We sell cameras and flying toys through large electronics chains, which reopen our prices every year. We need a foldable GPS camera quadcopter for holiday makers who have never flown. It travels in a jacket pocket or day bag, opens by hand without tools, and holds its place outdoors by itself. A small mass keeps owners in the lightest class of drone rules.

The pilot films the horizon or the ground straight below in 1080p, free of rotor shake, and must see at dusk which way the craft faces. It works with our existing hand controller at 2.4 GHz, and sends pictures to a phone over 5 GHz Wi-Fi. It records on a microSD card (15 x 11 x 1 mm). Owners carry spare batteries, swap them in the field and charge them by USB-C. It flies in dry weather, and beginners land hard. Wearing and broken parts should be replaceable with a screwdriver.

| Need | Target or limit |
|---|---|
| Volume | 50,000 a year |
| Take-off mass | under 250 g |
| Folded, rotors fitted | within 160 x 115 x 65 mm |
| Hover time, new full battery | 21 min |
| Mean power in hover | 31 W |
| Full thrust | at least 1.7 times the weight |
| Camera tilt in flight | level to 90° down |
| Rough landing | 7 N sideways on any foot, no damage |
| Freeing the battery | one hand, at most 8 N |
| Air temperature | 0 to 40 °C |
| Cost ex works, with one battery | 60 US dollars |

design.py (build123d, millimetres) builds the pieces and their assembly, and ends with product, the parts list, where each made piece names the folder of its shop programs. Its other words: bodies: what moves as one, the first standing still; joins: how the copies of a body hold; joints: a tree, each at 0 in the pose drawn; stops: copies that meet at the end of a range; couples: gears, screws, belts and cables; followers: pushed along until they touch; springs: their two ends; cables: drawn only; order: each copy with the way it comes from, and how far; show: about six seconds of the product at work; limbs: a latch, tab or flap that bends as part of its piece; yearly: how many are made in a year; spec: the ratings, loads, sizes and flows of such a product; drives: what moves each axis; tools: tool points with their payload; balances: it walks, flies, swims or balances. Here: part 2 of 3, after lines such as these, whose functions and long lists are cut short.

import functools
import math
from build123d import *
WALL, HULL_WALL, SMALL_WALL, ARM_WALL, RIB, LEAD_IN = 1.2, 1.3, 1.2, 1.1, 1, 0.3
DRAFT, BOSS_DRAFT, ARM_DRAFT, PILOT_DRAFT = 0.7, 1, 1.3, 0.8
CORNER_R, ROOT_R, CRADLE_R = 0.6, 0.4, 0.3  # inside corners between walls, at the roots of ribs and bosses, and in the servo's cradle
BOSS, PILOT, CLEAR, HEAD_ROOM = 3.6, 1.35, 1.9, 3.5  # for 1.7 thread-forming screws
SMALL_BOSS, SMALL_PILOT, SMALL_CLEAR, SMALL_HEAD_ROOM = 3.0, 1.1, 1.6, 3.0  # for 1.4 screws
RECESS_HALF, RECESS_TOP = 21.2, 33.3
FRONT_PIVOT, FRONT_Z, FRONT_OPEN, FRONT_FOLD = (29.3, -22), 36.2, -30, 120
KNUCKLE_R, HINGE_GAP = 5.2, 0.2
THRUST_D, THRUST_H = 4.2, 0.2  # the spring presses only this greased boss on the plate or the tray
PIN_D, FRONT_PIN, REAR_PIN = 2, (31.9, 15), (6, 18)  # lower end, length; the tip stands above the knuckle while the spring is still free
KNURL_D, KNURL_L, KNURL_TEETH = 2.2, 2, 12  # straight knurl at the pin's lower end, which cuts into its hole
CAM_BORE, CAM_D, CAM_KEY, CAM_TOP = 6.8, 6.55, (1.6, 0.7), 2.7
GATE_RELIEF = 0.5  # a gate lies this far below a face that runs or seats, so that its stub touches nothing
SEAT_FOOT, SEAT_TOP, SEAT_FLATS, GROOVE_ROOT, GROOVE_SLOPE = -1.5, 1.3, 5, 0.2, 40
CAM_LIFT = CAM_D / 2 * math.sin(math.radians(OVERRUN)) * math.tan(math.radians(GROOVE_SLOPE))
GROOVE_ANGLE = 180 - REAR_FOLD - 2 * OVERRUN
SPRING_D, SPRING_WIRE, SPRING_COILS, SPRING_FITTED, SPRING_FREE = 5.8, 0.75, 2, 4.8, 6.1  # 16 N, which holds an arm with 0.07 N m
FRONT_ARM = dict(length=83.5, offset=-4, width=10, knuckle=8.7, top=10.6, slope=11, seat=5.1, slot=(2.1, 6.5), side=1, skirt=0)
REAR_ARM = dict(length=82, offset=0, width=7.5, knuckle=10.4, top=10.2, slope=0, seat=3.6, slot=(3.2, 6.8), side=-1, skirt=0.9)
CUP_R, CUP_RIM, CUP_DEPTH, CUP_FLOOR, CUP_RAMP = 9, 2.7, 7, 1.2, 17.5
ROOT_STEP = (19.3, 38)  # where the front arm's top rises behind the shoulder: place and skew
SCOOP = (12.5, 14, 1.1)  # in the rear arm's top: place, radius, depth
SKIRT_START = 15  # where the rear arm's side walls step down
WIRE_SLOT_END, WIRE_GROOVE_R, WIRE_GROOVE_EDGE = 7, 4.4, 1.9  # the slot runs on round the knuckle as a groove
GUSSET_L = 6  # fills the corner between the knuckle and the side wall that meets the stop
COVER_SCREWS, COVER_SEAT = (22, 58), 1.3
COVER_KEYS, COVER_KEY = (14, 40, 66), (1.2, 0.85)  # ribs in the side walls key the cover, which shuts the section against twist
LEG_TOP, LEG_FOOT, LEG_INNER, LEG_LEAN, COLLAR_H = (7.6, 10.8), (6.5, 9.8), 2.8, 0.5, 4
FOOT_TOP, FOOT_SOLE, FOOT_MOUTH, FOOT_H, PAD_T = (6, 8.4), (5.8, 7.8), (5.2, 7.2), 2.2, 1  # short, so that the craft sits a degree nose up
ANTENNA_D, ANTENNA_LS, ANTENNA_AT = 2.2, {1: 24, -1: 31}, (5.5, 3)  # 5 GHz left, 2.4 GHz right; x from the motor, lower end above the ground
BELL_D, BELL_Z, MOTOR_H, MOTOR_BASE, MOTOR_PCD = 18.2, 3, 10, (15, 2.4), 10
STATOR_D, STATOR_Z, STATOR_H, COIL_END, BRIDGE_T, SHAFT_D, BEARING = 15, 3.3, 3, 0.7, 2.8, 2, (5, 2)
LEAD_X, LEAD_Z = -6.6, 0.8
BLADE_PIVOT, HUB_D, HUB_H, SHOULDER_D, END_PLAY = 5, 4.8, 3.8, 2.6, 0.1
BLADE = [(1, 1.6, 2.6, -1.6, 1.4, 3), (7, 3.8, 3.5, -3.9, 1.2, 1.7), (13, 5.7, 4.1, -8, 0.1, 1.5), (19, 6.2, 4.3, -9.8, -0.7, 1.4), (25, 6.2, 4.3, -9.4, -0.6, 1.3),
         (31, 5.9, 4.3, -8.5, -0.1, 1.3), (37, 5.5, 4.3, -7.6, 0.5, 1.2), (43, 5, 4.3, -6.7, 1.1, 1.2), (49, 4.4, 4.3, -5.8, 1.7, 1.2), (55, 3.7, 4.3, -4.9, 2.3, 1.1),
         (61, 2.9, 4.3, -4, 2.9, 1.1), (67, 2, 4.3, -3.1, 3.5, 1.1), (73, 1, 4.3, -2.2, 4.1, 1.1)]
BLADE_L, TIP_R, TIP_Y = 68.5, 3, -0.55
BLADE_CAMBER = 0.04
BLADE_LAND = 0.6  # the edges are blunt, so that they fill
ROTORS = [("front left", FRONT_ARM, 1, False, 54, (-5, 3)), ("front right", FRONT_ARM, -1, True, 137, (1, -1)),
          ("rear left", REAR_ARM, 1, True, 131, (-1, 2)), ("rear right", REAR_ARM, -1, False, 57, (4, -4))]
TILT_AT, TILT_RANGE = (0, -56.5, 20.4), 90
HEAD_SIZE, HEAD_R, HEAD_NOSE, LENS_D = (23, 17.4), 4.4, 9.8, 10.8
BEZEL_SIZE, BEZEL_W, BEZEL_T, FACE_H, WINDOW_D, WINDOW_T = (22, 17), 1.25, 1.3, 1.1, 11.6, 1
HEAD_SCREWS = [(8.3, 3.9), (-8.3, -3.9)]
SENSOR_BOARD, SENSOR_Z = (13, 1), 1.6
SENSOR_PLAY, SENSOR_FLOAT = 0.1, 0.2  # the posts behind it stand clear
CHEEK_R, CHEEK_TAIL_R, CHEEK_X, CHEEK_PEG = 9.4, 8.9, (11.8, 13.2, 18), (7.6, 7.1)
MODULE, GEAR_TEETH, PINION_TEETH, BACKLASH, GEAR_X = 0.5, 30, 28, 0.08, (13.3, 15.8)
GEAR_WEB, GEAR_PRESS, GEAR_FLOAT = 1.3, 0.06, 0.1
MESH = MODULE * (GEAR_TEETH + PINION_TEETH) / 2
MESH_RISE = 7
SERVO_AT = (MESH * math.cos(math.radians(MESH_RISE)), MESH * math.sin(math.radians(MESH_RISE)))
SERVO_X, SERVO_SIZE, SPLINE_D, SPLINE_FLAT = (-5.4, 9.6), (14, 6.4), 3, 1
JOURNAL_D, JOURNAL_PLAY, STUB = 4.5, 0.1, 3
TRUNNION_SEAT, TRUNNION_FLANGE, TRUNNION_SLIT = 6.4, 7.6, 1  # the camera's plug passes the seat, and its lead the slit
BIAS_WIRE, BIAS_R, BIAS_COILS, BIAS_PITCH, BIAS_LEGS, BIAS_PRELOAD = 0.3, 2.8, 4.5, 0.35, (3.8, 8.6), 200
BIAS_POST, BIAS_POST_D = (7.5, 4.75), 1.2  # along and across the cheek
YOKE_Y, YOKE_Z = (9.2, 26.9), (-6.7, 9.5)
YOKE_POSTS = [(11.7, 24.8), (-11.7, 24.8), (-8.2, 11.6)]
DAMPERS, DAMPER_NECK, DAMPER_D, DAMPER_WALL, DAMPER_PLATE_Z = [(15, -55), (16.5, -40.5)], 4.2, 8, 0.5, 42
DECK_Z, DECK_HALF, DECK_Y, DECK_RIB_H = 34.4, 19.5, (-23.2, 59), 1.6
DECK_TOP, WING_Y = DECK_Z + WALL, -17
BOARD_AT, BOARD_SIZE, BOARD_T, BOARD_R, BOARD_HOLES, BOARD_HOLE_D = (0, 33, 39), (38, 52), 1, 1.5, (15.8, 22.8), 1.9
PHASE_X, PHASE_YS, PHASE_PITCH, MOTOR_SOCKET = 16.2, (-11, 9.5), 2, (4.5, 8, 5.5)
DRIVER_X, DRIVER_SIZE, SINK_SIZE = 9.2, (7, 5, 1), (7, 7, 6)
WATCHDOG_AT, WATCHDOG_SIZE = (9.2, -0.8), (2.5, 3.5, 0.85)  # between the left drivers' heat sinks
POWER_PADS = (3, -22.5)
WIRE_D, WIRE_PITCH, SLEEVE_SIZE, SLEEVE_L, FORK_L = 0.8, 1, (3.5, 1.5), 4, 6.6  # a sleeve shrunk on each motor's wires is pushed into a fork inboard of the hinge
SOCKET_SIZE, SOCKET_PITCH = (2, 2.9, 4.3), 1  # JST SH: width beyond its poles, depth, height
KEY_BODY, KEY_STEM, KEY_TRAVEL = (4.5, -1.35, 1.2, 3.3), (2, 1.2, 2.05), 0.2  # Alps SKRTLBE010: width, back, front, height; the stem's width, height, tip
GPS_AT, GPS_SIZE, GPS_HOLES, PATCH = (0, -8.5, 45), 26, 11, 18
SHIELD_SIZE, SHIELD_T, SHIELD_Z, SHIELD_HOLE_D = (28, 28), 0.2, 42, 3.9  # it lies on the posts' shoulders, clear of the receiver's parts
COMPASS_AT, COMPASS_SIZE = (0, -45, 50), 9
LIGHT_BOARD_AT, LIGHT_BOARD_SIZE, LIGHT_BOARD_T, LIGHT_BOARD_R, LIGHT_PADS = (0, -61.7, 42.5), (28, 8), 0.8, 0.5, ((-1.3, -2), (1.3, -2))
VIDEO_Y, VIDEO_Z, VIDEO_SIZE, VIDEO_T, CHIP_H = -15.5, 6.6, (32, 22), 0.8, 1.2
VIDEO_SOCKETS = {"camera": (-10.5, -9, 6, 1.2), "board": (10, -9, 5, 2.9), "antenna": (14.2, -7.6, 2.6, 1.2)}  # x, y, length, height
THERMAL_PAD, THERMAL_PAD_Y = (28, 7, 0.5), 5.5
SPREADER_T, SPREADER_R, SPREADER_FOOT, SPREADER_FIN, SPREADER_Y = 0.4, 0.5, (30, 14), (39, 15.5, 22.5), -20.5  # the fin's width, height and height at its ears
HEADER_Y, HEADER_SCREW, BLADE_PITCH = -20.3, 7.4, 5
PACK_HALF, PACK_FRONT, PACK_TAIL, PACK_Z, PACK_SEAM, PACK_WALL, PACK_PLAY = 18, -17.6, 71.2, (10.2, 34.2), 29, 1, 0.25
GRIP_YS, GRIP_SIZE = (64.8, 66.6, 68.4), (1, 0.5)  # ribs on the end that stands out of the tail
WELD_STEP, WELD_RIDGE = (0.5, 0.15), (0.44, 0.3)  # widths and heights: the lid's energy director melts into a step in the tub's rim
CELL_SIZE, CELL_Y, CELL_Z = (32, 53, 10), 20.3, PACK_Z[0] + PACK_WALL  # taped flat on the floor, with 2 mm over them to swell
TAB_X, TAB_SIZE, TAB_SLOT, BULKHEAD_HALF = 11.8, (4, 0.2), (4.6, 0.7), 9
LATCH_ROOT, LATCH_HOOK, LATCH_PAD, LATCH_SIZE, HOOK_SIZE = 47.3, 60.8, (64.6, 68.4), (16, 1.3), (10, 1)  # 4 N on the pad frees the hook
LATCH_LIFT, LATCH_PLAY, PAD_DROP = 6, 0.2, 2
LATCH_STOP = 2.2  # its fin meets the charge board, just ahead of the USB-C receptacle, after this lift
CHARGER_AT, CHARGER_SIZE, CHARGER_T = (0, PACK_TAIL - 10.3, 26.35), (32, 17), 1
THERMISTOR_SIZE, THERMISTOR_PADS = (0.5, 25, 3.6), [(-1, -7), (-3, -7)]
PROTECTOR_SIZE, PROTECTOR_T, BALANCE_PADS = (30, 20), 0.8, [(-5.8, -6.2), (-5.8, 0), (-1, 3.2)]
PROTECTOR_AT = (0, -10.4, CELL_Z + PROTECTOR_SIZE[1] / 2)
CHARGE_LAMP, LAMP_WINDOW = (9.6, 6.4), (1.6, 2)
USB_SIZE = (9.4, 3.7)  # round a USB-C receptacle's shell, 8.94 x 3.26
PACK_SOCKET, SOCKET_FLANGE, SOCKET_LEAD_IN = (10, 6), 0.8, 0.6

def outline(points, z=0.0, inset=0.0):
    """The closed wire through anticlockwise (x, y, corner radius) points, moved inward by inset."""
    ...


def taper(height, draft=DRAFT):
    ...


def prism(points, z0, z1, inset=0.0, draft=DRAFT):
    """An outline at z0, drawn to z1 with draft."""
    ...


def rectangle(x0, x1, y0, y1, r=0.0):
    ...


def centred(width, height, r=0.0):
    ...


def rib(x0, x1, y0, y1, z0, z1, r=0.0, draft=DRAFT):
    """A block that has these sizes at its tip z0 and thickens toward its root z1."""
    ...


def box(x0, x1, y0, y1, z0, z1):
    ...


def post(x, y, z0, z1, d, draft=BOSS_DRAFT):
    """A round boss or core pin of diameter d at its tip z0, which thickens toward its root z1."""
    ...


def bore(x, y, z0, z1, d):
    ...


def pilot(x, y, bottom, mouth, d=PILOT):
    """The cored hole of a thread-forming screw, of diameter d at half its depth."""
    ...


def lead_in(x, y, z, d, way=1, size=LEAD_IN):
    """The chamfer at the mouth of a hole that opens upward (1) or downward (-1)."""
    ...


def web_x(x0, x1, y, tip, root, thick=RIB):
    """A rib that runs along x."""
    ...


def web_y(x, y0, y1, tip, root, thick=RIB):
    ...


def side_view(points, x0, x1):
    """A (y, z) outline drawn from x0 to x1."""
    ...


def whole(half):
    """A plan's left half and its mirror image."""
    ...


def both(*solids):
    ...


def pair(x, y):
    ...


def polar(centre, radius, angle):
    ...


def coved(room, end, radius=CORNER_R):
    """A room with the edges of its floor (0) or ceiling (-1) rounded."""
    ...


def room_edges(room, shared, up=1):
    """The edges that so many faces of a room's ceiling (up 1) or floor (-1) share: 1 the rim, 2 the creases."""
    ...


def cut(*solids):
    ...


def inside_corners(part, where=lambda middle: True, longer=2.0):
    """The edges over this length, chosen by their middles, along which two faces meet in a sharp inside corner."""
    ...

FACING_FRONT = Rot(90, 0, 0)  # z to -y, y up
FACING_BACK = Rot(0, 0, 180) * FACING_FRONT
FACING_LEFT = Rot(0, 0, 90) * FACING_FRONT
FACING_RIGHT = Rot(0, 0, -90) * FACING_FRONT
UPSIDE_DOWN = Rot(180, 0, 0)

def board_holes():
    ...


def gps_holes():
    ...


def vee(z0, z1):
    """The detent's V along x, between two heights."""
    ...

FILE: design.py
def make_cam_seat():
    with BuildPart() as seat:
        add(bore(0, 0, SEAT_FOOT, SEAT_TOP, CAM_D))
        cut(box(-5, 5, SEAT_FLATS / 2, 5, SEAT_FOOT, -HINGE_GAP), box(-5, 5, -5, -SEAT_FLATS / 2, SEAT_FOOT, -HINGE_GAP))
        cut(box(CAM_D / 2 - GATE_RELIEF, 5, -5, 5, SEAT_FOOT, SEAT_TOP))  # the gate's flat
        chamfer(seat.edges().group_by(Axis.Z)[0], LEAD_IN)
        cut(*(Rot(0, 0, sign * GROOVE_ANGLE / 2) * vee(GROOVE_ROOT + 0.1, SEAT_TOP + 0.5) for sign in (1, -1)))
        Hole((PIN_D + 0.15) / 2)
        cut(lead_in(0, 0, SEAT_FOOT, PIN_D + 0.15, -1))
    return seat.part


def make_cam():
    under = SEAT_TOP + 0.15
    with BuildPart() as cam:
        add(bore(0, 0, under, CAM_TOP, CAM_D))
        add(box(-CAM_D / 2 - CAM_KEY[1], CAM_D / 2 + CAM_KEY[1], -CAM_KEY[0] / 2, CAM_KEY[0] / 2, under, CAM_TOP))
        add(Pos(0, 0, CAM_LIFT) * vee(GROOVE_ROOT + 0.15, under) & bore(0, 0, 0, CAM_TOP, CAM_D))
        cut(box(-5, 5, CAM_D / 2 - GATE_RELIEF, 5, 0, CAM_TOP))  # the gate's flat
        Hole((PIN_D + 0.2) / 2)
    return cam.part


def make_hinge_spring():
    with BuildPart() as spring:
        Cylinder(SPRING_D / 2, SPRING_FITTED, align=(Align.CENTER, Align.CENTER, Align.MIN))
        Hole(SPRING_D / 2 - SPRING_WIRE)
    return spring.part


# ---------------------------------------------------------------- arms
def arm_outline(arm, z, inset=0.0, blend=8):
    """The beam, blended into the round motor cup."""
    centre, half, r, blend = Vector(arm["length"], arm["offset"], z), arm["width"] / 2 - inset, CUP_R - inset, blend + inset
    sides = []
    for sign in (-1, 1):
        across = sign * (half + blend) - centre.Y
        if abs(across) >= r + blend - 1e-6:
            sides.append([Vector(centre.X, sign * half, z)])
            continue
        hub = Vector(centre.X - math.sqrt((r + blend) ** 2 - across ** 2), sign * (half + blend), z)
        start, end = Vector(hub.X, sign * half, z), centre + (hub - centre).normalized() * r
        sides.append([start, hub + ((start + end) / 2 - hub).normalized() * blend, end])
    roots = [Vector(0, sign * half, z) for sign in (-1, 1)]
    edges = [Edge.make_line(roots[1], roots[0]), Edge.make_line(roots[0], sides[0][0])]
    edges += [Edge.make_three_point_arc(*a) for a in (sides[0], (sides[0][-1], centre + Vector(r, 0), sides[1][-1]), sides[1][::-1]) if len(a) == 3]
    return Wire(edges + [Edge.make_line(sides[1][0], roots[1])])


def arm_prism(arm, z0, z1, inset=0.0):
    return Solid.make_loft([arm_outline(arm, z0, inset), arm_outline(arm, z1, inset + taper(z1 - z0, ARM_DRAFT))], ruled=True)


def above_arm(arm, wall):
    return Pos(0, 0, arm["top"] - wall) * Rot(arm["slope"], 0, 0) * box(-20, 120, -30, 30, 0, 20)


def arm_dips(arm, wall):
    """What lowers the arm's top: at the cup, under the shoulder or for the folded blades' tips."""
    rim, rise = arm["seat"] + CUP_RIM - wall, arm["top"] + 1 - arm["seat"] - CUP_RIM
    start = BELL_D / 2 + 0.5 + wall / 4
    dips = [Solid.make_cone(start, start + 2 * (CUP_RAMP - start), 2 * rise, Plane((arm["length"], arm["offset"], rim)))]
    if arm is FRONT_ARM:
        dips.append(Pos(ROOT_STEP[0] + wall / 2, 0) * Rot(0, 0, -ROOT_STEP[1]) * prism(rectangle(-40, 0, -30, 30), arm["knuckle"] - THRUST_H - wall, 16, draft=-35))
    else:
        place, radius, depth = SCOOP
        dips.append(Solid.make_cylinder(radius + wall, 20, Plane((place, -10, arm["top"] + radius - depth), z_dir=(0, 1, 0))))
    return dips


def knuckle(arm):
    top = arm["knuckle"] - THRUST_H
    return post(0, 0, top, 0, 2 * (KNUCKLE_R - taper(top, ARM_DRAFT)), ARM_DRAFT)


def wire_slot(arm):
    y0, y1 = sorted((arm["side"] * WIRE_GROOVE_EDGE, arm["side"] * 45))
    return box(-KNUCKLE_R - 0.5, WIRE_SLOT_END, y0, y1, *arm["slot"]).cut(bore(0, 0, 0, 16, 2 * WIRE_GROOVE_R)).solid()


def gusset(arm, play=0.0):
    return prism(rectangle(0, GUSSET_L + play, *sorted((-arm["side"] * (1.4 - play), -arm["side"] * 9)), 1), -2, 16, draft=-0.5)


def motor_seat(arm):
    return post(arm["length"], arm["offset"], arm["seat"], arm["seat"] + CUP_RIM + 0.2, MOTOR_BASE[0] + 0.3, 1)


def motor_holes(arm=None):
    return [polar((arm["length"], arm["offset"]) if arm else (0, 0), MOTOR_PCD / 2, angle) for angle in (0, 120, 240)]


def leg_plan(size, r=2):
    return rectangle(LEG_INNER, LEG_INNER + size[0], -size[1] / 2, size[1] / 2, r)


def cover_keys(arm, play=0.0):
    (length, proud), wall = COVER_KEY, arm["width"] / 2 - ARM_WALL
    return [rib(u - length / 2 - play, u + length / 2 + play, *sorted((sign * (wall - proud - play), sign * (wall + 0.3))), 0, 16, draft=0.5) for u in COVER_KEYS for sign in (1, -1)]


@functools.cache
def left_arm(front):
    arm = FRONT_ARM if front else REAR_ARM
    x, y, seat, cup_under = arm["length"], arm["offset"], arm["seat"], arm["seat"] - CUP_DEPTH
    inset, ceiling = ARM_WALL - taper(cup_under - 1, ARM_DRAFT), seat - CUP_FLOOR
    with BuildPart() as channel:
        add(arm_prism(arm, cup_under - 1, 16, inset))
        cut(above_arm(arm, ARM_WALL), *arm_dips(arm, ARM_WALL))
        fillet(room_edges(channel.part, 2), 1)
        fillet([e for e in room_edges(channel.part, 1) if e.center().X > 1], CORNER_R)
        cut(post(0, 0, 17, -6, 2 * KNUCKLE_R - 0.7), gusset(arm))
        cut(post(x, y, ceiling, 17, 2 * CUP_R - 0.8).cut(box(x - 12, x - 5.5, y - 1.9, y + 1.9, -5, seat + 1.6)))
        cut(bore(x, y, ceiling - 1, ceiling, 2 * CUP_R - 0.8).cut(coved(arm_prism(arm, cup_under - 1, ceiling, inset), -1)))  # the cove under the motor's floor
    with BuildPart() as part:
        add(arm_prism(arm, 0, 16))
        cut(above_arm(arm, 0))
        fillet([e for e in part.faces().sort_by(Axis.Z)[-1].edges() if e.center().X > 1], 0.6)
        cut(*arm_dips(arm, 0))
        add(knuckle(arm))
        ramp, skirt = x - CUP_RAMP, -arm["skirt"]
        under = [(SKIRT_START, 1), (SKIRT_START + 0.3, skirt), (ramp, skirt)] if skirt else [(ramp, 1), (ramp, 0)]
        add(arm_prism(arm, 0, cup_under) & Rot(0, 0, -90) * side_view(under + [(x - 7, cup_under), (x + 20, cup_under), (x + 20, 1)], -20, 20))
        if front:
            collar = prism(leg_plan((LEG_TOP[0], LEG_TOP[1] + 0.4)), cup_under, cup_under + COLLAR_H, draft=ARM_DRAFT)
            add(Pos(x, y) * collar.fillet(0.8, collar.edges().group_by(Axis.Z)[-1]))
        cut(channel.part, wire_slot(arm))
        # motor seat, hinge bore with its keyways and cover bosses
        cut(motor_seat(arm), lead_in(x, y, seat + CUP_RIM, MOTOR_BASE[0] + 0.4), bore(x, y, 0, seat, 4.6), *(bore(u, v, 0, seat, 1.8) for u, v in motor_holes(arm)))
        spring_seat, key = CAM_TOP + SPRING_FITTED, CAM_D / 2 + CAM_KEY[1] + 0.1
        cut(post(0, 0, spring_seat, -1, CAM_BORE - 0.1).cut(post(0, 0, CAM_TOP + 1.2, spring_seat, 3.9)), lead_in(0, 0, 0, CAM_BORE + 0.15, -1))
        cut(rib(-key, key, -CAM_KEY[0] / 2 - 0.08, CAM_KEY[0] / 2 + 0.08, CAM_TOP + 1, -1))
        cut(prism(centred(2 * key, CAM_KEY[0] + 0.16), 2 * LEAD_IN, -0.1, draft=-25) & box(-key - 0.02, key + 0.02, -3, 3, -1, 1))
        if arm["knuckle"] > spring_seat + 2:
            cut(post(0, 0, spring_seat + ARM_WALL, arm["knuckle"] + 1, CAM_BORE))
        add(post(0, 0, arm["knuckle"], spring_seat + 0.5, THRUST_D))
        # the pin's bearing is straight, so that the arm doesn't rock on it
        cut(bore(0, 0, CAM_TOP + 1, 12, PIN_D + 0.1), lead_in(0, 0, CAM_TOP + 1.2, PIN_D + 0.1, -1))
        add([post(u, 0, COVER_SEAT + 1, 16, SMALL_BOSS).cut(above_arm(arm, ARM_WALL / 2), *arm_dips(arm, ARM_WALL / 2)).solids().sort_by(Axis.Z)[0] for u in COVER_SCREWS])
        cut(*(pilot(u, 0, arm["top"] - ARM_WALL - 0.2, COVER_SEAT + 1, SMALL_PILOT - 0.05) for u in COVER_SCREWS))
        add([key.cut(above_arm(arm, ARM_WALL / 2), *arm_dips(arm, ARM_WALL / 2)).solids().sort_by(Axis.Z)[0] for key in cover_keys(arm)])
    return part.part


def mirrored(shape):
    with BuildPart() as part:
        add(shape)
        mirror(about=Plane.XZ, mode=Mode.REPLACE)
    return part.part


def make_front_left_arm():
    return left_arm(True)


def make_front_right_arm():
    return mirrored(left_arm(True))


def make_rear_left_arm():
    return left_arm(False)


def make_rear_right_arm():
    return mirrored(left_arm(False))


def arm_cover(arm):
    with BuildPart() as cover:
        with BuildSketch():
            add(Face(arm_outline(arm, 0, ARM_WALL + 0.12)))
            Circle(KNUCKLE_R + 0.2, mode=Mode.SUBTRACT)
            with Locations((arm["length"] - CUP_R - 0.3, 0)):
                Rectangle(30, 40, align=(Align.MIN, Align.CENTER), mode=Mode.SUBTRACT)
        extrude(amount=1)
        for u in COVER_SCREWS:
            add(bore(u, 0, 0, COVER_SEAT + 1, SMALL_HEAD_ROOM + 1.8))
            cut(bore(u, 0, 0, COVER_SEAT, SMALL_HEAD_ROOM), bore(u, 0, 0, 4, SMALL_CLEAR))
        half = arm["width"] / 2 - ARM_WALL - 0.12
        add([box(u - 2, u + 2, -half, half, 0, COVER_SEAT + 0.7) for u in COVER_KEYS])
        cut(*cover_keys(arm, 0.05), *(gusset(dict(arm, side=side), 0.2) for side in (1, -1)))
    return cover.part


def make_front_left_cover():
    return arm_cover(FRONT_ARM)


def make_front_right_cover():
    return mirrored(arm_cover(FRONT_ARM))


def make_rear_cover():
    return arm_cover(REAR_ARM)


LEG_SEAT = CUP_DEPTH - CUP_FLOOR - 1  # the long motor screws' heads, above the cup's underside
LEG_HEAD_ROOM = 3.9  # DIN 974 counterbore for an M1.6 pan head


def undercarriage(top, sole, mouth, height):
    """A hollow leg under a flange that shuts the motor cup; z = 0 is the cup's underside."""
    sections = lambda size, inset, z0, z1: [outline(leg_plan(size), z0, inset), outline(leg_plan(sole), z1, inset + LEG_LEAN)]
    flange = 2 * (CUP_R - ARM_WALL) - 0.25
    with BuildPart() as leg:
        add(Solid.make_loft(sections(top, 0, 0, -height), ruled=True))
        fillet(leg.edges().group_by(Axis.Z)[0], 0.4)
        add(bore(0, 0, 0, ARM_WALL, flange))  # flange, screw tubes and webs
        tubes = [post(x, y, LEG_SEAT + 1, 0.5, LEG_HEAD_ROOM + 1.8) for x, y in motor_holes()[1:]]
        side = (mouth[1] - ARM_WALL) / 2  # webs lead a knock from the leg's walls into the tubes
        webs = [web_x(-2, CUP_R, sign * side, LEG_SEAT + 1, 0.5, ARM_WALL) for sign in (1, -1)] + [web_y(LEG_INNER + ARM_WALL / 2, -side, side, 2, 0.5, ARM_WALL)]
        add([(s & coved(bore(0, 0, 0, LEG_SEAT + 1, flange), -1)).solid() for s in tubes + webs])
        cut(Solid.make_loft(sections(mouth, ARM_WALL, ARM_WALL + 0.01, ARM_WALL - height), ruled=True))
        for x, y in motor_holes()[1:]:
            cut(post(x, y, LEG_SEAT, -1, LEG_HEAD_ROOM, DRAFT), bore(x, y, 0, 9, 1.8))
    return leg.part


def make_leg():
    return undercarriage(LEG_TOP, LEG_FOOT, LEG_TOP, FRONT_Z + FRONT_ARM["seat"] - CUP_DEPTH)


def make_rear_foot():
    return undercarriage(FOOT_TOP, FOOT_SOLE, FOOT_MOUTH, FOOT_H)


def pad_plan():
    return centred(FOOT_SOLE[0] - 2, FOOT_SOLE[1] - 2, 1)


def make_foot_pad():
    with BuildPart() as pad:
        add(prism(pad_plan(), 0, PAD_T, draft=0))
    return pad.part


# ---------------------------------------------------------------- rotors
def camber_line(row, lift=0, count=7):
    """Points from the leading to the trailing edge: on the top (1), the underside (-1) or between them."""
    span, y0, z0, y1, z1, thick = row
    points = []
    for k in range(count):
        t = k / (count - 1)
        swell = math.sin(math.pi * t ** 0.8) ** 0.6 if 0 < k < count - 1 else 0
        z = z0 + (z1 - z0) * t + 4 * BLADE_CAMBER * (y0 - y1) * t * (1 - t)
        points.append(Vector(span, y0 + (y1 - y0) * t, z + lift * (BLADE_LAND + (thick - BLADE_LAND) * swell) / 2))
    return points


def make_ccw_blade():
    sections = []
    for row in BLADE:
        top, under = camber_line(row, 1), camber_line(row, -1)[::-1]
        spline = lambda points: Edge.make_spline(points, parameters=list(range(len(points))))
        sections.append(Wire([spline(top), Edge.make_line(top[-1], under[0]), spline(under), Edge.make_line(under[-1], top[0])]))
    with BuildPart() as blade:
        add(Solid.make_loft(sections))
        cut(box(BLADE_L - TIP_R, 80, -9, 9, 0, 9).cut(bore(BLADE_L - TIP_R, TIP_Y, 0, 9, 2 * TIP_R)))
        add(bore(0, 0, 0, HUB_H, HUB_D))
        Hole((SHOULDER_D + 0.1) / 2)
    return blade.part


def make_cw_blade():
    return mirrored(make_ccw_blade())


def make_motor_base():
    with BuildPart() as base:
        add(bore(0, 0, 0, MOTOR_BASE[1], MOTOR_BASE[0]))
        cut(*(Rot(0, 0, angle) * prism(rectangle(4, 9, -2.2, 2.2, 1), -1, 4, draft=0) for angle in (60, 180, 300)))
        add(bore(0, 0, 0, 7, BEARING[0] + 1.2))
        cut(bore(0, 0, 0, 8, 4), bore(0, 0, 0, BEARING[1], BEARING[0]), bore(0, 0, 7 - BEARING[1], 8, BEARING[0]), *(bore(x, y, 0, 3, 1.6) for x, y in motor_holes()))
    return base.part


def make_motor_stator():
    with BuildPart() as stator:
        with BuildSketch(Plane.XY.offset(STATOR_Z)):
            Circle(STATOR_D / 2)
            with PolarLocations(6.3, 9, 0):
                Rectangle(4, 0.7, mode=Mode.SUBTRACT)
        extrude(amount=STATOR_H)
        with BuildSketch(Plane.XY.offset(STATOR_Z - COIL_END)):  # nine coils
            with PolarLocations(5.4, 9, 20):
                RectangleRounded(2.8, 2.3, 0.7)
        extrude(amount=STATOR_H + 2 * COIL_END)
        add(box(LEAD_X, -4.6, -1.5, 1.5, LEAD_Z - 0.5, STATOR_Z))
        Hole((BEARING[0] + 1.2) / 2)
    return stator.part


def make_motor_bearing():
    with BuildPart() as bearing:
        add(bore(0, 0, 0, BEARING[1], BEARING[0]))
        Hole(SHAFT_D / 2)
    return bearing.part

def make_motor_bell():
    with BuildPart() as bell:
        add(bore(0, 0, BELL_Z, MOTOR_H, BELL_D))
        fillet(bell.edges().group_by(Axis.Z)[-1], 0.6)
        cut(bore(0, 0, 0, MOTOR_H - BRIDGE_T, BELL_D - 1.2), bore(0, 0, 0, MOTOR_H, BELL_D - 3))
        with BuildSketch(Plane.XY.offset(MOTOR_H - BRIDGE_T)):  # the bridge with the blade seats
            Rectangle(BELL_D - 2, 4.6)
            Circle(3.2)
        extrude(amount=BRIDGE_T)
        with BuildSketch(Plane.XY.offset(STATOR_Z - 0.2)):  # twelve magnets
            Circle(BELL_D / 2 - 0.5)
            Circle(STATOR_D / 2 + 0.2, mode=Mode.SUBTRACT)
            with PolarLocations(STATOR_D / 2 + 0.5, 12):
                Rectangle(1.2, 0.7, mode=Mode.SUBTRACT)
        extrude(amount=STATOR_H + 0.4)
        add([bore(0, 0, -0.9, MOTOR_H, SHAFT_D), bore(0, 0, 7.05, MOTOR_H, 3), bore(0, 0, -0.5, -0.05, 3.4)])  # shaft, shoulder and clip
        cut(*both(bore(BLADE_PIVOT, 0, MOTOR_H - 2.6, MOTOR_H, 2)))
    return bell.part


def cross_recess(top, size):
    return [prism(centred(*sizes), top + 0.01, top - size * 0.28, draft=d) for sizes, d in (((size * 0.6, size * 0.17), 8), ((size * 0.17, size * 0.6), 8))]


def make_blade_screw():
    head = HUB_H + END_PLAY
    with BuildPart() as screw:
        add(bore(0, 0, head, head + 1.1, 4.2))
        fillet(screw.edges().group_by(Axis.Z)[-1], 0.7)
        add([bore(0, 0, 0, head, SHOULDER_D), bore(0, 0, -2, 0, 2)])
        cut(*cross_recess(head + 1.1, 3.8))
    return screw.part


def pan_screw(d, length, head, height, point):
    with BuildPart() as screw:
        with BuildSketch(Plane.XZ):
            Polygon((0, -length), (point[0], -length), (d / 2, point[1] - length), (d / 2, 0), (head / 2, 0), (head / 2, height * 0.55), (head / 3, height), (0, height), align=None)
        revolve(axis=Axis.Z)
        cut(*cross_recess(height, head))
    return screw.part


def make_tapping_screw(length):
    return pan_screw(1.7, length, 3.2, 1.41, (0.15, 1.36))


def make_small_screw(length):
    return pan_screw(1.4, length, 2.7, 1.16, (0.15, 1.12))


def make_motor_screw(length):
    return pan_screw(1.6, length, 3.2, 1.3, (0.6, 0.19))


def make_pin(length):
    with BuildPart() as pin:
        add(bore(0, 0, 0, length, PIN_D))
        chamfer(pin.edges().filter_by(GeomType.CIRCLE), 0.2)
        with BuildSketch(Plane.XY.offset(0.2)):
            Polygon(*[polar((0, 0), (PIN_D - 0.1 if k % 2 else KNURL_D) / 2, 180 * k / KNURL_TEETH) for k in range(2 * KNURL_TEETH)], align=None)
        extrude(amount=KNURL_L - 0.2)
    return pin.part


def make_antenna(length):
    with BuildPart() as antenna:
        add(bore(0, 0, 0, length, ANTENNA_D))
        chamfer(antenna.edges().filter_by(GeomType.CIRCLE), 0.3)
    return antenna.part


# ---------------------------------------------------------------- camera; the head's own z looks forward
def trunnion_seats():
    """The square socket that grips the gear's stub, and the round bore of the hollow trunnion."""
    half = (STUB - GEAR_PRESS) / 2
    return [box(8.8, 13, -half, half, -half, half), FACING_RIGHT * bore(0, 0, 8.8, 13, JOURNAL_D + JOURNAL_PLAY)]


def make_camera_front():
    x, board = HEAD_SIZE[0] / 2, SENSOR_BOARD[0] / 2
    notch = prism(centred(HEAD_SIZE[0], SENSOR_BOARD[0] + SENSOR_PLAY), SENSOR_Z + SENSOR_BOARD[1], 0, draft=-15)
    with BuildPart() as front:
        add(prism(centred(*HEAD_SIZE, HEAD_R), 0, HEAD_NOSE))
        cut(prism(centred(*HEAD_SIZE, HEAD_R), -1, HEAD_NOSE - SMALL_WALL, SMALL_WALL - 0.05))
        add(prism(centred(*BEZEL_SIZE, HEAD_R - 0.2), HEAD_NOSE, HEAD_NOSE + FACE_H, BEZEL_W + 0.05, 3))  # the face, which centres the bezel
        cut(post(0, 0, HEAD_NOSE, HEAD_NOSE + 2, WINDOW_D + 0.1, 3))
        Hole(LENS_D / 2)
        # trunnion pads, notched sensor ribs and bosses
        add(both(rib(x - 2.2, x - 0.7, -3.2, 3.2, 0, HEAD_NOSE - 0.5)))
        for sign in (1, -1):
            add([web_y(u, *sorted((sign * (board - 0.8), sign * (HEAD_SIZE[1] / 2 - 0.7))), SENSOR_Z, HEAD_NOSE - 0.5).cut(notch) for u in (-4, 4)])
        add([post(u, v, 0, HEAD_NOSE - 0.5, SMALL_BOSS) for u, v in HEAD_SCREWS])
        cut(*trunnion_seats(), *(pilot(u, v, 5, 0, SMALL_PILOT) for u, v in HEAD_SCREWS))
    return front.part


def camera_dome(wall):
    x, r = HEAD_SIZE[0] / 2, HEAD_SIZE[1] / 2
    profile = Face(outline([(-x - 0.1, -wall), (x + 0.1, -wall), (x - 0.06, r, HEAD_R), (-x + 0.06, r, HEAD_R)], 0, wall))
    return Solid.revolve(profile, 360, Axis.X)


def make_camera_back():
    x = HEAD_SIZE[0] / 2
    with BuildPart() as back:
        add(camera_dome(0))
        cut(camera_dome(1))
        split(bisect_by=Plane.XY, keep=Keep.BOTTOM)
        # trunnion pads, screw tubes and the posts behind the sensor board
        inner = both(rib(x - 2.2, x, -3.2, 3.2, 0, -9)) + [post(u, v, 0, -9, SMALL_HEAD_ROOM + 1.8) for u, v in HEAD_SCREWS]
        inner += [post(0, v, SENSOR_Z - SENSOR_FLOAT, -9, 1.5) for v in (4.5, -4.5)]
        add([(s & camera_dome(0.5)).solid() for s in inner])
        cut(*trunnion_seats(), *(s for u, v in HEAD_SCREWS for s in (post(u, v, -1.8, -10, SMALL_HEAD_ROOM - 0.1), bore(u, v, -3, 1, SMALL_CLEAR))))
    return back.part


def make_bezel():
    with BuildPart() as bezel:
        add(prism(centred(*BEZEL_SIZE, HEAD_R - 0.2), 0, BEZEL_T, draft=3))
        fillet(bezel.edges().group_by(Axis.Z)[-1], 0.3)
        cut(prism(centred(*BEZEL_SIZE, HEAD_R - 0.2), 0, BEZEL_T, BEZEL_W, draft=0))
    return bezel.part


def make_camera_window():
    with BuildPart() as window:
        Cylinder(WINDOW_D / 2, WINDOW_T, align=(Align.CENTER, Align.CENTER, Align.MIN))
    return window.part


def make_camera_module():
    size, thick = SENSOR_BOARD
    with BuildPart() as module:
        add(prism(centred(size, size, 1), SENSOR_Z, SENSOR_Z + thick, draft=0))
        add([prism(centred(10, 10, 0.5), SENSOR_Z + thick, 5, draft=0), bore(0, 0, 5, 7, 8), bore(0, 0, 7, HEAD_NOSE - 0.2, LENS_D - 0.2)])
        cut(Solid.make_cone(2, 4.2, 1, Plane((0, 0, HEAD_NOSE - 1.2))))
        add(Solid.make_sphere(3, Plane((0, 0, HEAD_NOSE - 3.4))) & bore(0, 0, 7, HEAD_NOSE, 4))
    return module.part


def cheek_outline(z, inset=0.0):
    """Round the gear at the origin and the pinion on +x."""
    lean = math.degrees(math.acos((CHEEK_R - CHEEK_TAIL_R) / MESH))
    big = [(*polar((0, 0), CHEEK_R - inset, a), z) for a in (lean, 180, -lean)]
    small = [(*polar((MESH, 0), CHEEK_TAIL_R - inset, a), z) for a in (-lean, 0, lean)]
    return Wire([Edge.make_three_point_arc(*big), Edge.make_line(big[2], small[0]), Edge.make_three_point_arc(*small), Edge.make_line(small[2], big[0])])


def cheek_prism(z0, z1, inset=0.0, draft=DRAFT):
    return Solid.make_loft([cheek_outline(z0, inset), cheek_outline(z1, inset + taper(z1 - z0, draft))], ruled=True)


LEFT_CHEEK = FACING_LEFT * Rot(0, 0, MESH_RISE)
RIGHT_CHEEK = LEFT_CHEEK * UPSIDE_DOWN
GEAR_END = CHEEK_X[2] - SMALL_WALL - GEAR_FLOAT
# The bias spring's long leg lies against the yoke's post, and its short leg against a peg in the gear.
BIAS_REACH = BIAS_R + (BIAS_WIRE + BIAS_POST_D) / 2
BIAS_TURN = MESH_RISE + math.degrees(math.atan2(*BIAS_POST[::-1]) - math.acos(BIAS_REACH / math.hypot(*BIAS_POST))) + 180
CHEEK_PEGS = [(CHEEK_PEG[0], sign * CHEEK_PEG[1]) for sign in (1, -1)]


def make_cheek():
    _, seam, face = CHEEK_X
    with BuildPart() as cheek:
        add(cheek_prism(seam, face))
        fillet(cheek.edges().group_by(Axis.Z)[-1], 0.8)
        cut(cheek_prism(seam, face - SMALL_WALL, SMALL_WALL - 0.05))
        for x, y in CHEEK_PEGS:
            add([post(x, y + math.copysign(0.2, y), seam, face - 0.5, 2.4), bore(x, y, seam - 1.2, seam, 1.25)])
    return cheek.part


def between_cheeks():
    """The room between the yoke's side plates, which lean out for their draft."""
    x = CHEEK_X[0]
    return Solid.extrude(Face(Wire.make_polygon([(u, -40, z) for u, z in ((x - 0.3, -40), (x + 0.5, 40), (-x - 0.5, 40), (-x + 0.3, -40))])), (0, 100, 0))


def trunnion_seat(z0, z1, play=0.0):
    """Round with one flat, which keeps the trunnion from turning."""
    return bore(0, 0, z0, z1, TRUNNION_SEAT + play).cut(box(-5, 5, (JOURNAL_D + play) / 2 + 0.2, 5, z0, z1)).solid()


def make_yoke():
    seam, (y, z) = CHEEK_X[1], SERVO_AT
    servo_front, servo_under = y - SERVO_SIZE[1] / 2, z - SERVO_SIZE[1] / 2
    front, back, floor = YOKE_Y[0] + 1.25, YOKE_Y[1] - 1.25, YOKE_Z[0] + WALL
    hollow = (side_view([(front + taper(12 - floor), floor), (back - taper(12 - floor), floor), (back, 12), (front, 12)], -15, 15) & between_cheeks()).solid()
    with BuildPart() as yoke:
        add((LEFT_CHEEK * cheek_prism(-seam, seam, draft=0)).cut(between_cheeks()))
        add(prism(rectangle(-15, 15, *YOKE_Y), *YOKE_Z) & box(-seam, seam, -20, 40, -20, 20))
        cut(hollow.fillet(CORNER_R, [e for e in hollow.edges() if e.center().Z < YOKE_Z[1]]))
        # servo cradle, posts and bores
        bed = prism(rectangle(-15, 15, servo_front - 0.18, 40), servo_under, 12, draft=-DRAFT)
        add([web_y(u, YOKE_Y[0] + 0.6, YOKE_Y[1] - 0.6, z + 3, YOKE_Z[0] + 0.5).cut(bed) for u in (-2.5, 6.5)])
        add(web_y(SERVO_X[0] - 0.7, 21.5, YOKE_Y[1] - 0.6, z + 3, YOKE_Z[0] + 0.5))
        top = DAMPER_PLATE_Z - TILT_AT[2]
        add([post(u, v, top, YOKE_Z[0] + 0.5, BOSS - 0.2, DRAFT) for u, v in YOKE_POSTS])
        fillet(inside_corners(yoke.part, lambda p: YOKE_Z[0] + 1 < p.Z < z + 2 and abs(p.X) < CHEEK_X[0] + 0.5), CRADLE_R)
        cut(*(pilot(u, v, top - 5.5, top) for u, v in YOKE_POSTS))
        add(LEFT_CHEEK * post(*BIAS_POST, GEAR_END, seam - 0.5, BIAS_POST_D, DRAFT))
        cut(LEFT_CHEEK * bore(0, 0, 0, 15, JOURNAL_D + JOURNAL_PLAY), LEFT_CHEEK * lead_in(0, 0, seam, JOURNAL_D + JOURNAL_PLAY), FACING_RIGHT * trunnion_seat(0, 15, JOURNAL_PLAY))
        cut(*(place * bore(u, v, 11, 15, 1.3) for place in (LEFT_CHEEK, RIGHT_CHEEK) for u, v in CHEEK_PEGS))
        cut(*both(FACING_LEFT * prism(rectangle(y - 2.35, y + 2.35, z - 2.35, 20, 2.25), 11, 15, draft=0)))
    return yoke.part


def gear_outline(teeth, turn):
    """Involute teeth, 20 degree pressure angle; the first tooth points to the angle turn."""
    pitch = MODULE * teeth / 2
    base, tip, root = pitch * math.cos(math.radians(20)), pitch + MODULE, pitch - 1.25 * MODULE
    involute = lambda r: math.tan(a := math.acos(min(base / r, 1))) - a
    half = lambda r: math.degrees((math.pi * MODULE - BACKLASH) / 4 / pitch + involute(pitch) - involute(r))
    edges = []
    for k in range(teeth):
        at = lambda r, sign, step=0: polar((0, 0), r, turn + 360 * (k + step) / teeth + sign * half(r))
        edges += [Edge.make_line(at(root, -1), at(base, -1)), Edge.make_three_point_arc(at(base, -1), at(pitch, -1), at(tip, -1)), Edge.make_line(at(tip, -1), at(tip, 1)),
                  Edge.make_three_point_arc(at(tip, 1), at(pitch, 1), at(base, 1)), Edge.make_line(at(base, 1), at(root, 1)), Edge.make_line(at(root, 1), at(root, -1, 1))]
    return Face(Wire(edges))


def make_tilt_gear():
    web = GEAR_X[0] + GEAR_WEB
    with BuildPart() as gear:
        extrude(Pos(0, 0, GEAR_X[0]) * gear_outline(GEAR_TEETH, MESH_RISE + 180 / GEAR_TEETH), GEAR_X[1] - GEAR_X[0], dir=(0, 0, 1))
        add([bore(0, 0, HEAD_SIZE[0] / 2 + 0.1, GEAR_END, JOURNAL_D), box(-STUB / 2, STUB / 2, -STUB / 2, STUB / 2, 9.2, 12)])
        chamfer(gear.edges().group_by(Axis.Z)[0], LEAD_IN)
        cut(post(0, 0, 12.5, 18, 1.8), bore(0, 0, web, 18, 10.6).cut(bore(0, 0, 0, 19, JOURNAL_D)))
        add(Rot(0, 0, BIAS_TURN) * bore(BIAS_R + BIAS_WIRE / 2 + 0.8, 0.6 - BIAS_LEGS[0], web, GEAR_X[1], 1.6))
    return gear.part


BIAS_RISE = BIAS_COILS * BIAS_PITCH
BIAS_TIPS = [(BIAS_R, -BIAS_LEGS[0], BIAS_WIRE / 2), (-BIAS_R, -BIAS_LEGS[1], BIAS_WIRE / 2 + BIAS_RISE)]


def make_bias_spring():
    start, end = (Vector(x, 0, z) for x, _, z in BIAS_TIPS)
    with BuildPart() as spring:
        with BuildLine() as coil:
            Helix(BIAS_PITCH, BIAS_RISE, BIAS_R, center=(0, 0, start.Z))
        with BuildSketch(Plane.XZ):
            with Locations((start.X, start.Z)):
                Circle(BIAS_WIRE / 2)
        sweep(path=coil.line, is_frenet=True)
        for root, length in zip((start, end), BIAS_LEGS):
            extrude(spring.faces().filter_by(GeomType.PLANE).sort_by_distance(root)[0], length, dir=(0, -1, 0))
    return spring.part


def spline(z0, z1, play=0.0):
    return bore(0, 0, z0, z1, SPLINE_D + play).cut(box(SPLINE_FLAT + play / 2, 3, -3, 3, z0, z1)).solid()


def make_tilt_pinion():
    with BuildPart() as pinion:
        extrude(Pos(0, 0, GEAR_X[0]) * gear_outline(PINION_TEETH, MESH_RISE + 180), GEAR_X[1] - GEAR_X[0], dir=(0, 0, 1))
        add(bore(0, 0, GEAR_X[0], GEAR_END - GATE_RELIEF, 5.4))
        cut(spline(12, 18, -GEAR_PRESS), lead_in(0, 0, GEAR_X[0], SPLINE_D, -1), bore(0, 0, GEAR_X[0] + GEAR_WEB, 18, 10).cut(bore(0, 0, 0, 19, 5.4)))
    return pinion.part


def make_trunnion():
    with BuildPart() as trunnion:  # hollow for the camera cable
        add(bore(0, 0, 9.4, CHEEK_X[1], JOURNAL_D))
        chamfer(trunnion.edges().group_by(Axis.Z)[0], 0.3)
        add([trunnion_seat(CHEEK_X[0] + 0.2, CHEEK_X[1]), bore(0, 0, CHEEK_X[1], CHEEK_X[1] + 0.9, TRUNNION_FLANGE)])
        add(bore(0, 0, CHEEK_X[1], GEAR_END - 0.1, TRUNNION_FLANGE).cut(bore(0, 0, 0, 20, 5.4), box(-5, 0.8, -5, 5, 0, 20)))  # the cheek keeps it in by this half collar
        cut(bore(0, 0, 9, 15, 2.6), box(-TRUNNION_SLIT / 2, TRUNNION_SLIT / 2, -5, 0, 9, 18))
    return trunnion.part


def make_servo_case():
    half = SERVO_SIZE[1] / 2
    with BuildPart() as case:
        add(prism(rectangle(-half, SERVO_SIZE[0] - half, -half, half, 0.5), *SERVO_X, draft=0))
        add(bore(0, 0, SERVO_X[1], CHEEK_X[1] - 0.2, 4.6))
        cut(bore(0, 0, SERVO_X[1], 14, SPLINE_D + 0.06))
    return case.part


def make_servo_output():
    with BuildPart() as output:
        add([bore(0, 0, SERVO_X[1], GEAR_X[0], SPLINE_D), spline(GEAR_X[0], GEAR_END)])
    return output.part


DAMPER_H = DAMPER_PLATE_Z - RECESS_TOP - WALL


def make_damper():
    neck, ball, half, seat = DAMPER_NECK / 2, DAMPER_D / 2, DAMPER_H / 2, 0.6
    end, throat, rim = half + WALL + 1, neck - DAMPER_WALL - 0.1, neck + 0.7
    head = [(rim - 0.1, half - seat), (rim - 0.1, half), (neck, half), (neck, half + WALL), (rim, half + WALL), (rim, half + WALL + 0.4), (neck, end), (throat, end), (throat, half - seat)]
    with BuildPart() as damper:
        with BuildSketch(Plane.XZ):
            with BuildLine():
                for sign in (1, -1):
                    Polyline(*[(r, half + sign * z) for r, z in head])
                for (r, z), bulge in ((head[0], ball), (head[-1], ball - DAMPER_WALL)):
                    ThreePointArc((r, half + z), (bulge, half), (r, half - z))
            make_face()
        revolve(axis=Axis.Z)
    return damper.part


def yoke_posts():
    return [(x, y + TILT_AT[1]) for x, y in YOKE_POSTS]


def make_damper_plate():
    servo_top, y = TILT_AT[2] + SERVO_AT[1] + SERVO_SIZE[1] / 2, TILT_AT[1] + SERVO_AT[0] + 3.5
    with BuildPart() as plate:
        add(prism(whole([(18.6, -58.6, 3.4), (20.2, -38, 3.4), (14.5, -29, 2.5)]), DAMPER_PLATE_Z, DAMPER_PLATE_Z + WALL, draft=0))
        add([web_x(-1, 6, y, servo_top, DAMPER_PLATE_Z), web_y(2.5, y - 3, y + 3, servo_top, DAMPER_PLATE_Z)])  # foot that holds the servo down
        with Locations([p for x, v in DAMPERS for p in pair(x, v)]):
            Hole(DAMPER_NECK / 2, 60)
        with Locations(yoke_posts()):
            Hole(CLEAR / 2, 60)
        cut(*(prism(rectangle(*window, 2), DAMPER_PLATE_Z - 1, DAMPER_PLATE_Z + 2, draft=0) for window in ((-10.5, 10.5, -62, -48.5), (-10.5, -3.5, -41.5, -34.5))))
    return plate.part


# ---------------------------------------------------------------- electronics
def bare_board(size, thickness, holes=(), d=BOARD_HOLE_D, r=BOARD_R):
    with BuildPart() as board:
        with BuildSketch():
            RectangleRounded(*size, r)
            if holes:
                with Locations(list(holes)):
                    Circle(d / 2, mode=Mode.SUBTRACT)
        extrude(amount=thickness)
    return board.part


def make_flight_board():
    return bare_board(BOARD_SIZE, BOARD_T, [(x, y - BOARD_AT[1]) for x, y in board_holes()])


def make_light_board():
    return bare_board(LIGHT_BOARD_SIZE, LIGHT_BOARD_T, r=LIGHT_BOARD_R)


def make_charge_board():
    return bare_board(CHARGER_SIZE, CHARGER_T)


def make_protection_board():
    with BuildPart() as board:
        add(bare_board(PROTECTOR_SIZE, PROTECTOR_T))
        with BuildSketch():  # plated slots for the cells' tabs
            with GridLocations(2 * TAB_X, CELL_SIZE[2], 2, 2):
                SlotOverall(*TAB_SLOT)
        extrude(amount=PROTECTOR_T, mode=Mode.SUBTRACT)
    return board.part


GPS_CORNERS = [(x, y - GPS_AT[1]) for x, y in gps_holes()]


def make_gps_shield():
    return bare_board(SHIELD_SIZE, SHIELD_T, GPS_CORNERS, SHIELD_HOLE_D)


def make_gps_module():
    with BuildPart() as gps:
        add(bare_board((GPS_SIZE, GPS_SIZE), 1, GPS_CORNERS))
        add([prism(centred(PATCH, PATCH, 1.5), 1, 3, draft=0), bore(0, 1.5, 3, 3.5, 2)])
        add([box(-8, 8, -10, -0.5, -2.2, 0), bore(0, 1.5, -1.5, 0, 1.6), box(-6, 0, 9, GPS_SIZE / 2, -2.4, 0)])  # receiver, feed pin and socket
    return gps.part


def make_compass():
    with BuildPart() as compass:
        add([prism(centred(COMPASS_SIZE, COMPASS_SIZE, 0.5), -0.8, 0, draft=0), box(-1.5, 1.5, -3, 0, -1.7, -0.8), box(-2.5, 2.5, 1.5, 4.5, -2.8, -0.8)])
    return compass.part


SPREADER_Z = VIDEO_Z + VIDEO_T + CHIP_H + THERMAL_PAD[2]


def spreader_fin():
    """The fin's left half as (x, height above the foot); its ears stand beside the battery header."""
    (width, height, ears), neck = SPREADER_FIN, SPREADER_FOOT[0] / 2
    return [(neck, 2.2, 0.5), (width / 2, 2.2, 1), (width / 2, ears, 1.5), (10, ears, 1.5), (10, height, 1)]


def make_heat_spreader():
    (width, length), bend = SPREADER_FOOT, SPREADER_R + SPREADER_T
    with BuildPart() as spreader:
        add(prism([(-width / 2, bend), (width / 2, bend), (width / 2, length, 1), (-width / 2, length, 1)], 0, SPREADER_T, draft=0))
        add(FACING_FRONT * prism(whole([(width / 2, bend), *spreader_fin()]), -SPREADER_T, 0, draft=0))
        with BuildSketch(Plane.YZ):
            with Locations((bend, bend)):
                Circle(bend)
                Circle(SPREADER_R, mode=Mode.SUBTRACT)
            Rectangle(bend, bend, align=(Align.MIN, Align.MIN), mode=Mode.INTERSECT)
        extrude(amount=width / 2, both=True)
    return spreader.part


def make_thermal_pad():
    with BuildPart() as pad:
        Box(*THERMAL_PAD, align=(Align.CENTER, Align.CENTER, Align.MIN))
    return pad.part


def make_video_module():
    x, y, top = VIDEO_SIZE[0] / 2, VIDEO_SIZE[1] / 2, VIDEO_T
    with BuildPart() as video:
        add(bare_board(VIDEO_SIZE, top))
        add([box(-6.5, 6.5, -y, -y + 12, top, top + 1.45), *both(box(1, x - 2, 2, y - 2, top, top + CHIP_H))])  # card holder and chips
        add([box(u - length / 2, u + length / 2, v - 1.3, v + 1.3, top, top + height) for u, v, length, height in VIDEO_SOCKETS.values()])
        cut(box(-5.7, 5.7, -y, -y + 11, top + 0.15, top + 1.2))  # microSD slot
    return video.part


def make_motor_driver():
    with BuildPart() as driver:
        Box(*DRIVER_SIZE, align=(Align.CENTER, Align.CENTER, Align.MIN))
    return driver.part


def make_watchdog():
    with BuildPart() as watchdog:
        Box(*WATCHDOG_SIZE, align=(Align.CENTER, Align.CENTER, Align.MIN))
    return watchdog.part


def make_driver_sink():
    width, length, height = SINK_SIZE
    with BuildPart() as sink:
        Box(*SINK_SIZE, align=(Align.CENTER, Align.CENTER, Align.MIN))
        with BuildSketch(Plane.XY.offset(height)):
            with GridLocations(2.1, 1, 3, 1):
                Rectangle(1.4, length)
        extrude(amount=1.2 - height, mode=Mode.SUBTRACT)
    return sink.part


def make_wire_sleeve():
    with BuildPart() as sleeve:  # as shrunk
        with BuildSketch():
            SlotOverall(*SLEEVE_SIZE)
            SlotOverall(2 * WIRE_PITCH + WIRE_D + 0.05, WIRE_D + 0.05, mode=Mode.SUBTRACT)
        extrude(amount=SLEEVE_L / 2, both=True)
    return sleeve.part


def plugged_socket(width, depth, height):
    """A top-entry socket with its keyed plug in it."""
    with BuildPart() as socket:
        add(prism(centred(width, depth), 0, height, draft=0))
        add(prism(centred(width - 0.9, depth - 0.9), height, height + 1, draft=0))
    return socket.part


def make_signal_socket(poles):
    return plugged_socket(SOCKET_SIZE[0] + poles * SOCKET_PITCH, *SOCKET_SIZE[1:])


def make_motor_socket():
    return plugged_socket(*MOTOR_SOCKET)


def key_stem(back, play=0.0):
    (width, height, tip), z = KEY_STEM, KEY_BODY[3] / 2
    return box(-width / 2 - play, width / 2 + play, back, tip, z - height / 2 - play, z + height / 2 + play)


def make_key_body():
    width, back, front, height = KEY_BODY
    with BuildPart() as body:
        add(box(-width / 2, width / 2, back, front, 0, height))
        cut(key_stem(-KEY_TRAVEL, 0.03))
    return body.part


def make_key_plunger():
    with BuildPart() as plunger:
        add(key_stem(0))
    return plunger.part


def contact_blades(play=0.0, edge_play=0.0):
    return both(box(BLADE_PITCH / 2 - 0.4 - play, BLADE_PITCH / 2 + 0.4 + play, HEADER_Y, PACK_FRONT + 4.5 + edge_play, PACK_SEAM - 1.8 - edge_play, PACK_SEAM + 1.8 + edge_play))


def make_battery_header():
    with BuildPart() as header:
        add([box(-5, 5, HEADER_Y - 2.25, PACK_FRONT - SOCKET_FLANGE, PACK_SEAM - 3, DECK_Z - 0.2), box(-5, 5, HEADER_Y - 2.25, HEADER_Y + 2.25, DECK_Z - 0.2, DECK_TOP)])
        add(prism(rectangle(-9, 9, HEADER_Y - 2.25, HEADER_Y + 2.25, 2), DECK_TOP, DECK_TOP + 1.2, draft=0))
        add([*contact_blades(), *both(box(POWER_PADS[0] - 1, POWER_PADS[0] + 1, HEADER_Y - 1, HEADER_Y + 1, DECK_TOP, DECK_TOP + 4.5))])
        chamfer(header.edges().group_by(Axis.Y)[-1], LEAD_IN)
        cut(*both(bore(HEADER_SCREW, HEADER_Y, DECK_TOP, DECK_TOP + 2, CLEAR)))
    return header.part


# ---------------------------------------------------------------- battery pack
PACK_PLAN = whole([(PACK_HALF, PACK_FRONT, 2), (PACK_HALF, PACK_TAIL - 0.8, 2), (0, PACK_TAIL, 120)])
CELL_FRONT, CELL_BACK = CELL_Y - CELL_SIZE[1] / 2, CELL_Y + CELL_SIZE[1] / 2
BULKHEAD = (CELL_FRONT - 1.1, CELL_Z + 2 * CELL_SIZE[2] + 1)  # y, top


def pack_windows():
    """The notches of the contact socket, the USB-C receptacle and the charge lamp, half in each half."""
    x, height = PACK_SOCKET
    return [box(-x / 2, x / 2, PACK_FRONT - 1, PACK_FRONT + 1.5, PACK_SEAM - height / 2, PACK_SEAM + height / 2),
            *(Pos(u, PACK_TAIL - 1.9, PACK_SEAM) * FACING_BACK * prism(centred(*size, 0.4), -0.2, 4, draft=0) for u, size in ((0, USB_SIZE), (CHARGE_LAMP[0], LAMP_WINDOW)))]


def pack_half(z):
    """A tub from the seam to z."""
    way, end = (1, -1) if z > PACK_SEAM else (-1, 0)
    tub, room = coved(prism(PACK_PLAN, PACK_SEAM, z), end, 1.2), coved(prism(PACK_PLAN, PACK_SEAM, z - way * PACK_WALL, PACK_WALL), end)
    grips = both(*(prism(rectangle(PACK_HALF - 1, PACK_HALF + GRIP_SIZE[1], y - GRIP_SIZE[0] / 2, y + GRIP_SIZE[0] / 2, 0.3), PACK_SEAM, z - 2 * way, draft=0.5) for y in GRIP_YS))
    return tub.fuse(*grips).cut(room, *pack_windows())


def make_battery_tub():
    under, root, wall = PACK_Z[0], CELL_Z - 0.3, PACK_HALF - 0.75
    (width, thick), (hook, drop), (pad, tip), (bulkhead, top) = LATCH_SIZE, HOOK_SIZE, LATCH_PAD, BULKHEAD
    with BuildPart() as tub:
        add(pack_half(under))
        cut(prism(PACK_PLAN, PACK_SEAM, PACK_SEAM - WELD_STEP[1], PACK_WALL - WELD_STEP[0], draft=0))
        # a bulkhead parts the cells from the protection board's joints and takes them in a crash; its webs back the board
        add([web_x(-BULKHEAD_HALF, BULKHEAD_HALF, bulkhead, top, root), *both(web_y(BULKHEAD_HALF - RIB / 2, PROTECTOR_AT[1] + 0.3, bulkhead, top, root))])
        add(both(*(web_x(14.5, wall, CHARGER_AT[1] + y, CHARGER_AT[2], root) for y in (-3, 6))))
        front = CHARGER_AT[1] - CHARGER_SIZE[1] / 2 - 0.55  # two angles stop the cells and take the push of the USB-C plug
        add(both(web_x(13, wall, front, CHARGER_AT[2] + CHARGER_T, root), web_y(13.5, CELL_BACK + 0.4, front, CHARGER_AT[2] + CHARGER_T, root)))
        fillet(inside_corners(tub.part, lambda p: p.Z < CHARGER_AT[2] and abs(p.X) < wall), ROOT_R)
        # spring latch: the hook catches in the belly, and the ribbed pad lies behind the tail, where thumb and finger pinch the pack
        cut(prism(rectangle(-width / 2 - 1, width / 2 + 1, LATCH_ROOT, tip + 1), under - 1, CELL_Z + 0.5, draft=0))
        add(box(-width / 2, width / 2, LATCH_ROOT - 0.3, tip, under, under + thick))
        add(side_view([(LATCH_HOOK - 4.5, under), (LATCH_HOOK - 1.5, under - drop), (LATCH_HOOK, under - drop), (LATCH_HOOK, under)], -hook / 2, hook / 2))
        add([web_x(0.5 - width / 2, width / 2 - 0.5, y, under - PAD_DROP, under, 0.9) for y in (pad + 0.5, tip - 0.5)])
        add(web_y(0, pad, tip - 1.5, CHARGER_AT[2] - LATCH_STOP, CELL_Z))
    return tub.part


def weld_bead(root, tip, height):
    """A bead along the inner half of the lid's rim, from its widths and height."""
    middle = PACK_WALL - WELD_STEP[0] / 2
    side = lambda sign: Solid.make_loft([outline(PACK_PLAN, PACK_SEAM - z, middle - sign * width / 2) for z, width in ((0, root), (height, tip))], ruled=True)
    return side(1).cut(side(-1), *pack_windows()).solids()


def bare_lid():
    root, inner = PACK_Z[1] - PACK_WALL + 0.3, PACK_HALF - PACK_WALL
    with BuildPart() as lid:
        add(pack_half(PACK_Z[1]))
        add([rib(-14, 14, y - GRIP_SIZE[0] / 2, y + GRIP_SIZE[0] / 2, PACK_Z[1] + GRIP_SIZE[1], PACK_Z[1] - 0.3, 0.3) for y in GRIP_YS])
        # tongues that locate it in the tub, a rib that props the bulkhead, and two that hold the charge board down
        add(both(*(rib(inner - 0.9, inner - 0.1, y - 1.5, y + 1.5, PACK_SEAM - 1.2, root, draft=0.5).fuse(
            rib(inner - 0.5, PACK_HALF - 0.6, y - 1.5, y + 1.5, PACK_SEAM, root, draft=0.5)) for y in (-14, CHARGER_AT[1]))))
        add(web_x(-BULKHEAD_HALF + 1.5, BULKHEAD_HALF - 1.5, BULKHEAD[0] - RIB - 0.1, BULKHEAD[1] - 1, root))
        add(both(web_x(14.5, PACK_HALF - 0.6, CHARGER_AT[1] + 6, PACK_SEAM, root)))
        add(both(web_x(14.5, 15.8, CHARGER_AT[1] + 6, CHARGER_AT[2] + CHARGER_T, PACK_SEAM)))
        add(web_x(-3, 3, PACK_TAIL - 5.7, PACK_SEAM + USB_SIZE[1] / 2 - 0.1, root))  # backs the receptacle, and so the board, against the latch's fin
        fillet(inside_corners(lid.part, lambda p: PACK_SEAM + 1 < p.Z < root and abs(p.X) < BULKHEAD_HALF), ROOT_R)
    return lid.part


def make_battery_lid():
    width, height = WELD_STEP
    with BuildPart() as lid:  # as welded
        add(bare_lid())
        add(weld_bead(width, width, height))
    return lid.part


def make_cell():
    with BuildPart() as cell:
        Box(*CELL_SIZE, align=(Align.CENTER, Align.CENTER, Align.MIN))
        fillet(cell.edges().filter_by(Axis.Y), 2)
        (width, thick), z = TAB_SIZE, (CELL_SIZE[2] - TAB_SLOT[1] + TAB_SIZE[1]) / 2
        add(both(box(TAB_X - width / 2, TAB_X + width / 2, PROTECTOR_AT[1] - PROTECTOR_T - 1 - CELL_Y, 0, z - thick / 2, z + thick / 2)))
    return cell.part


def make_thermistor():
    with BuildPart() as thermistor:
        Box(*THERMISTOR_SIZE, align=(Align.MIN, Align.MAX, Align.CENTER))
    return thermistor.part


def make_pack_socket():
    x, z = (size / 2 for size in PACK_SOCKET)
    with BuildPart() as socket:
        add(box(-x, x, PACK_FRONT, PROTECTOR_AT[1] - PROTECTOR_T, PACK_SEAM - z, PACK_SEAM + z))
        # a flange on each side of the case's wall takes the push and the pull
        add([box(-x - 1, x + 1, y, y + SOCKET_FLANGE, PACK_SEAM - z - 0.7, PACK_SEAM + z + 0.7) for y in (PACK_FRONT - SOCKET_FLANGE, PACK_FRONT + PACK_WALL + 0.15)])
        cut(*contact_blades(0.02, 0.3))
        cut(*both(Pos(BLADE_PITCH / 2, PACK_FRONT - SOCKET_FLANGE, PACK_SEAM) * FACING_FRONT * prism(centred(0.84, 4.2), -SOCKET_LEAD_IN, 0, draft=-45)))
    return socket.part


# ---------------------------------------------------------------- places
SIDES = (1, -1)
UP, DOWN = [0, 0, 1], [0, 0, -1]
ARMS = [(arm, side) for _, arm, side, *_ in ROTORS]
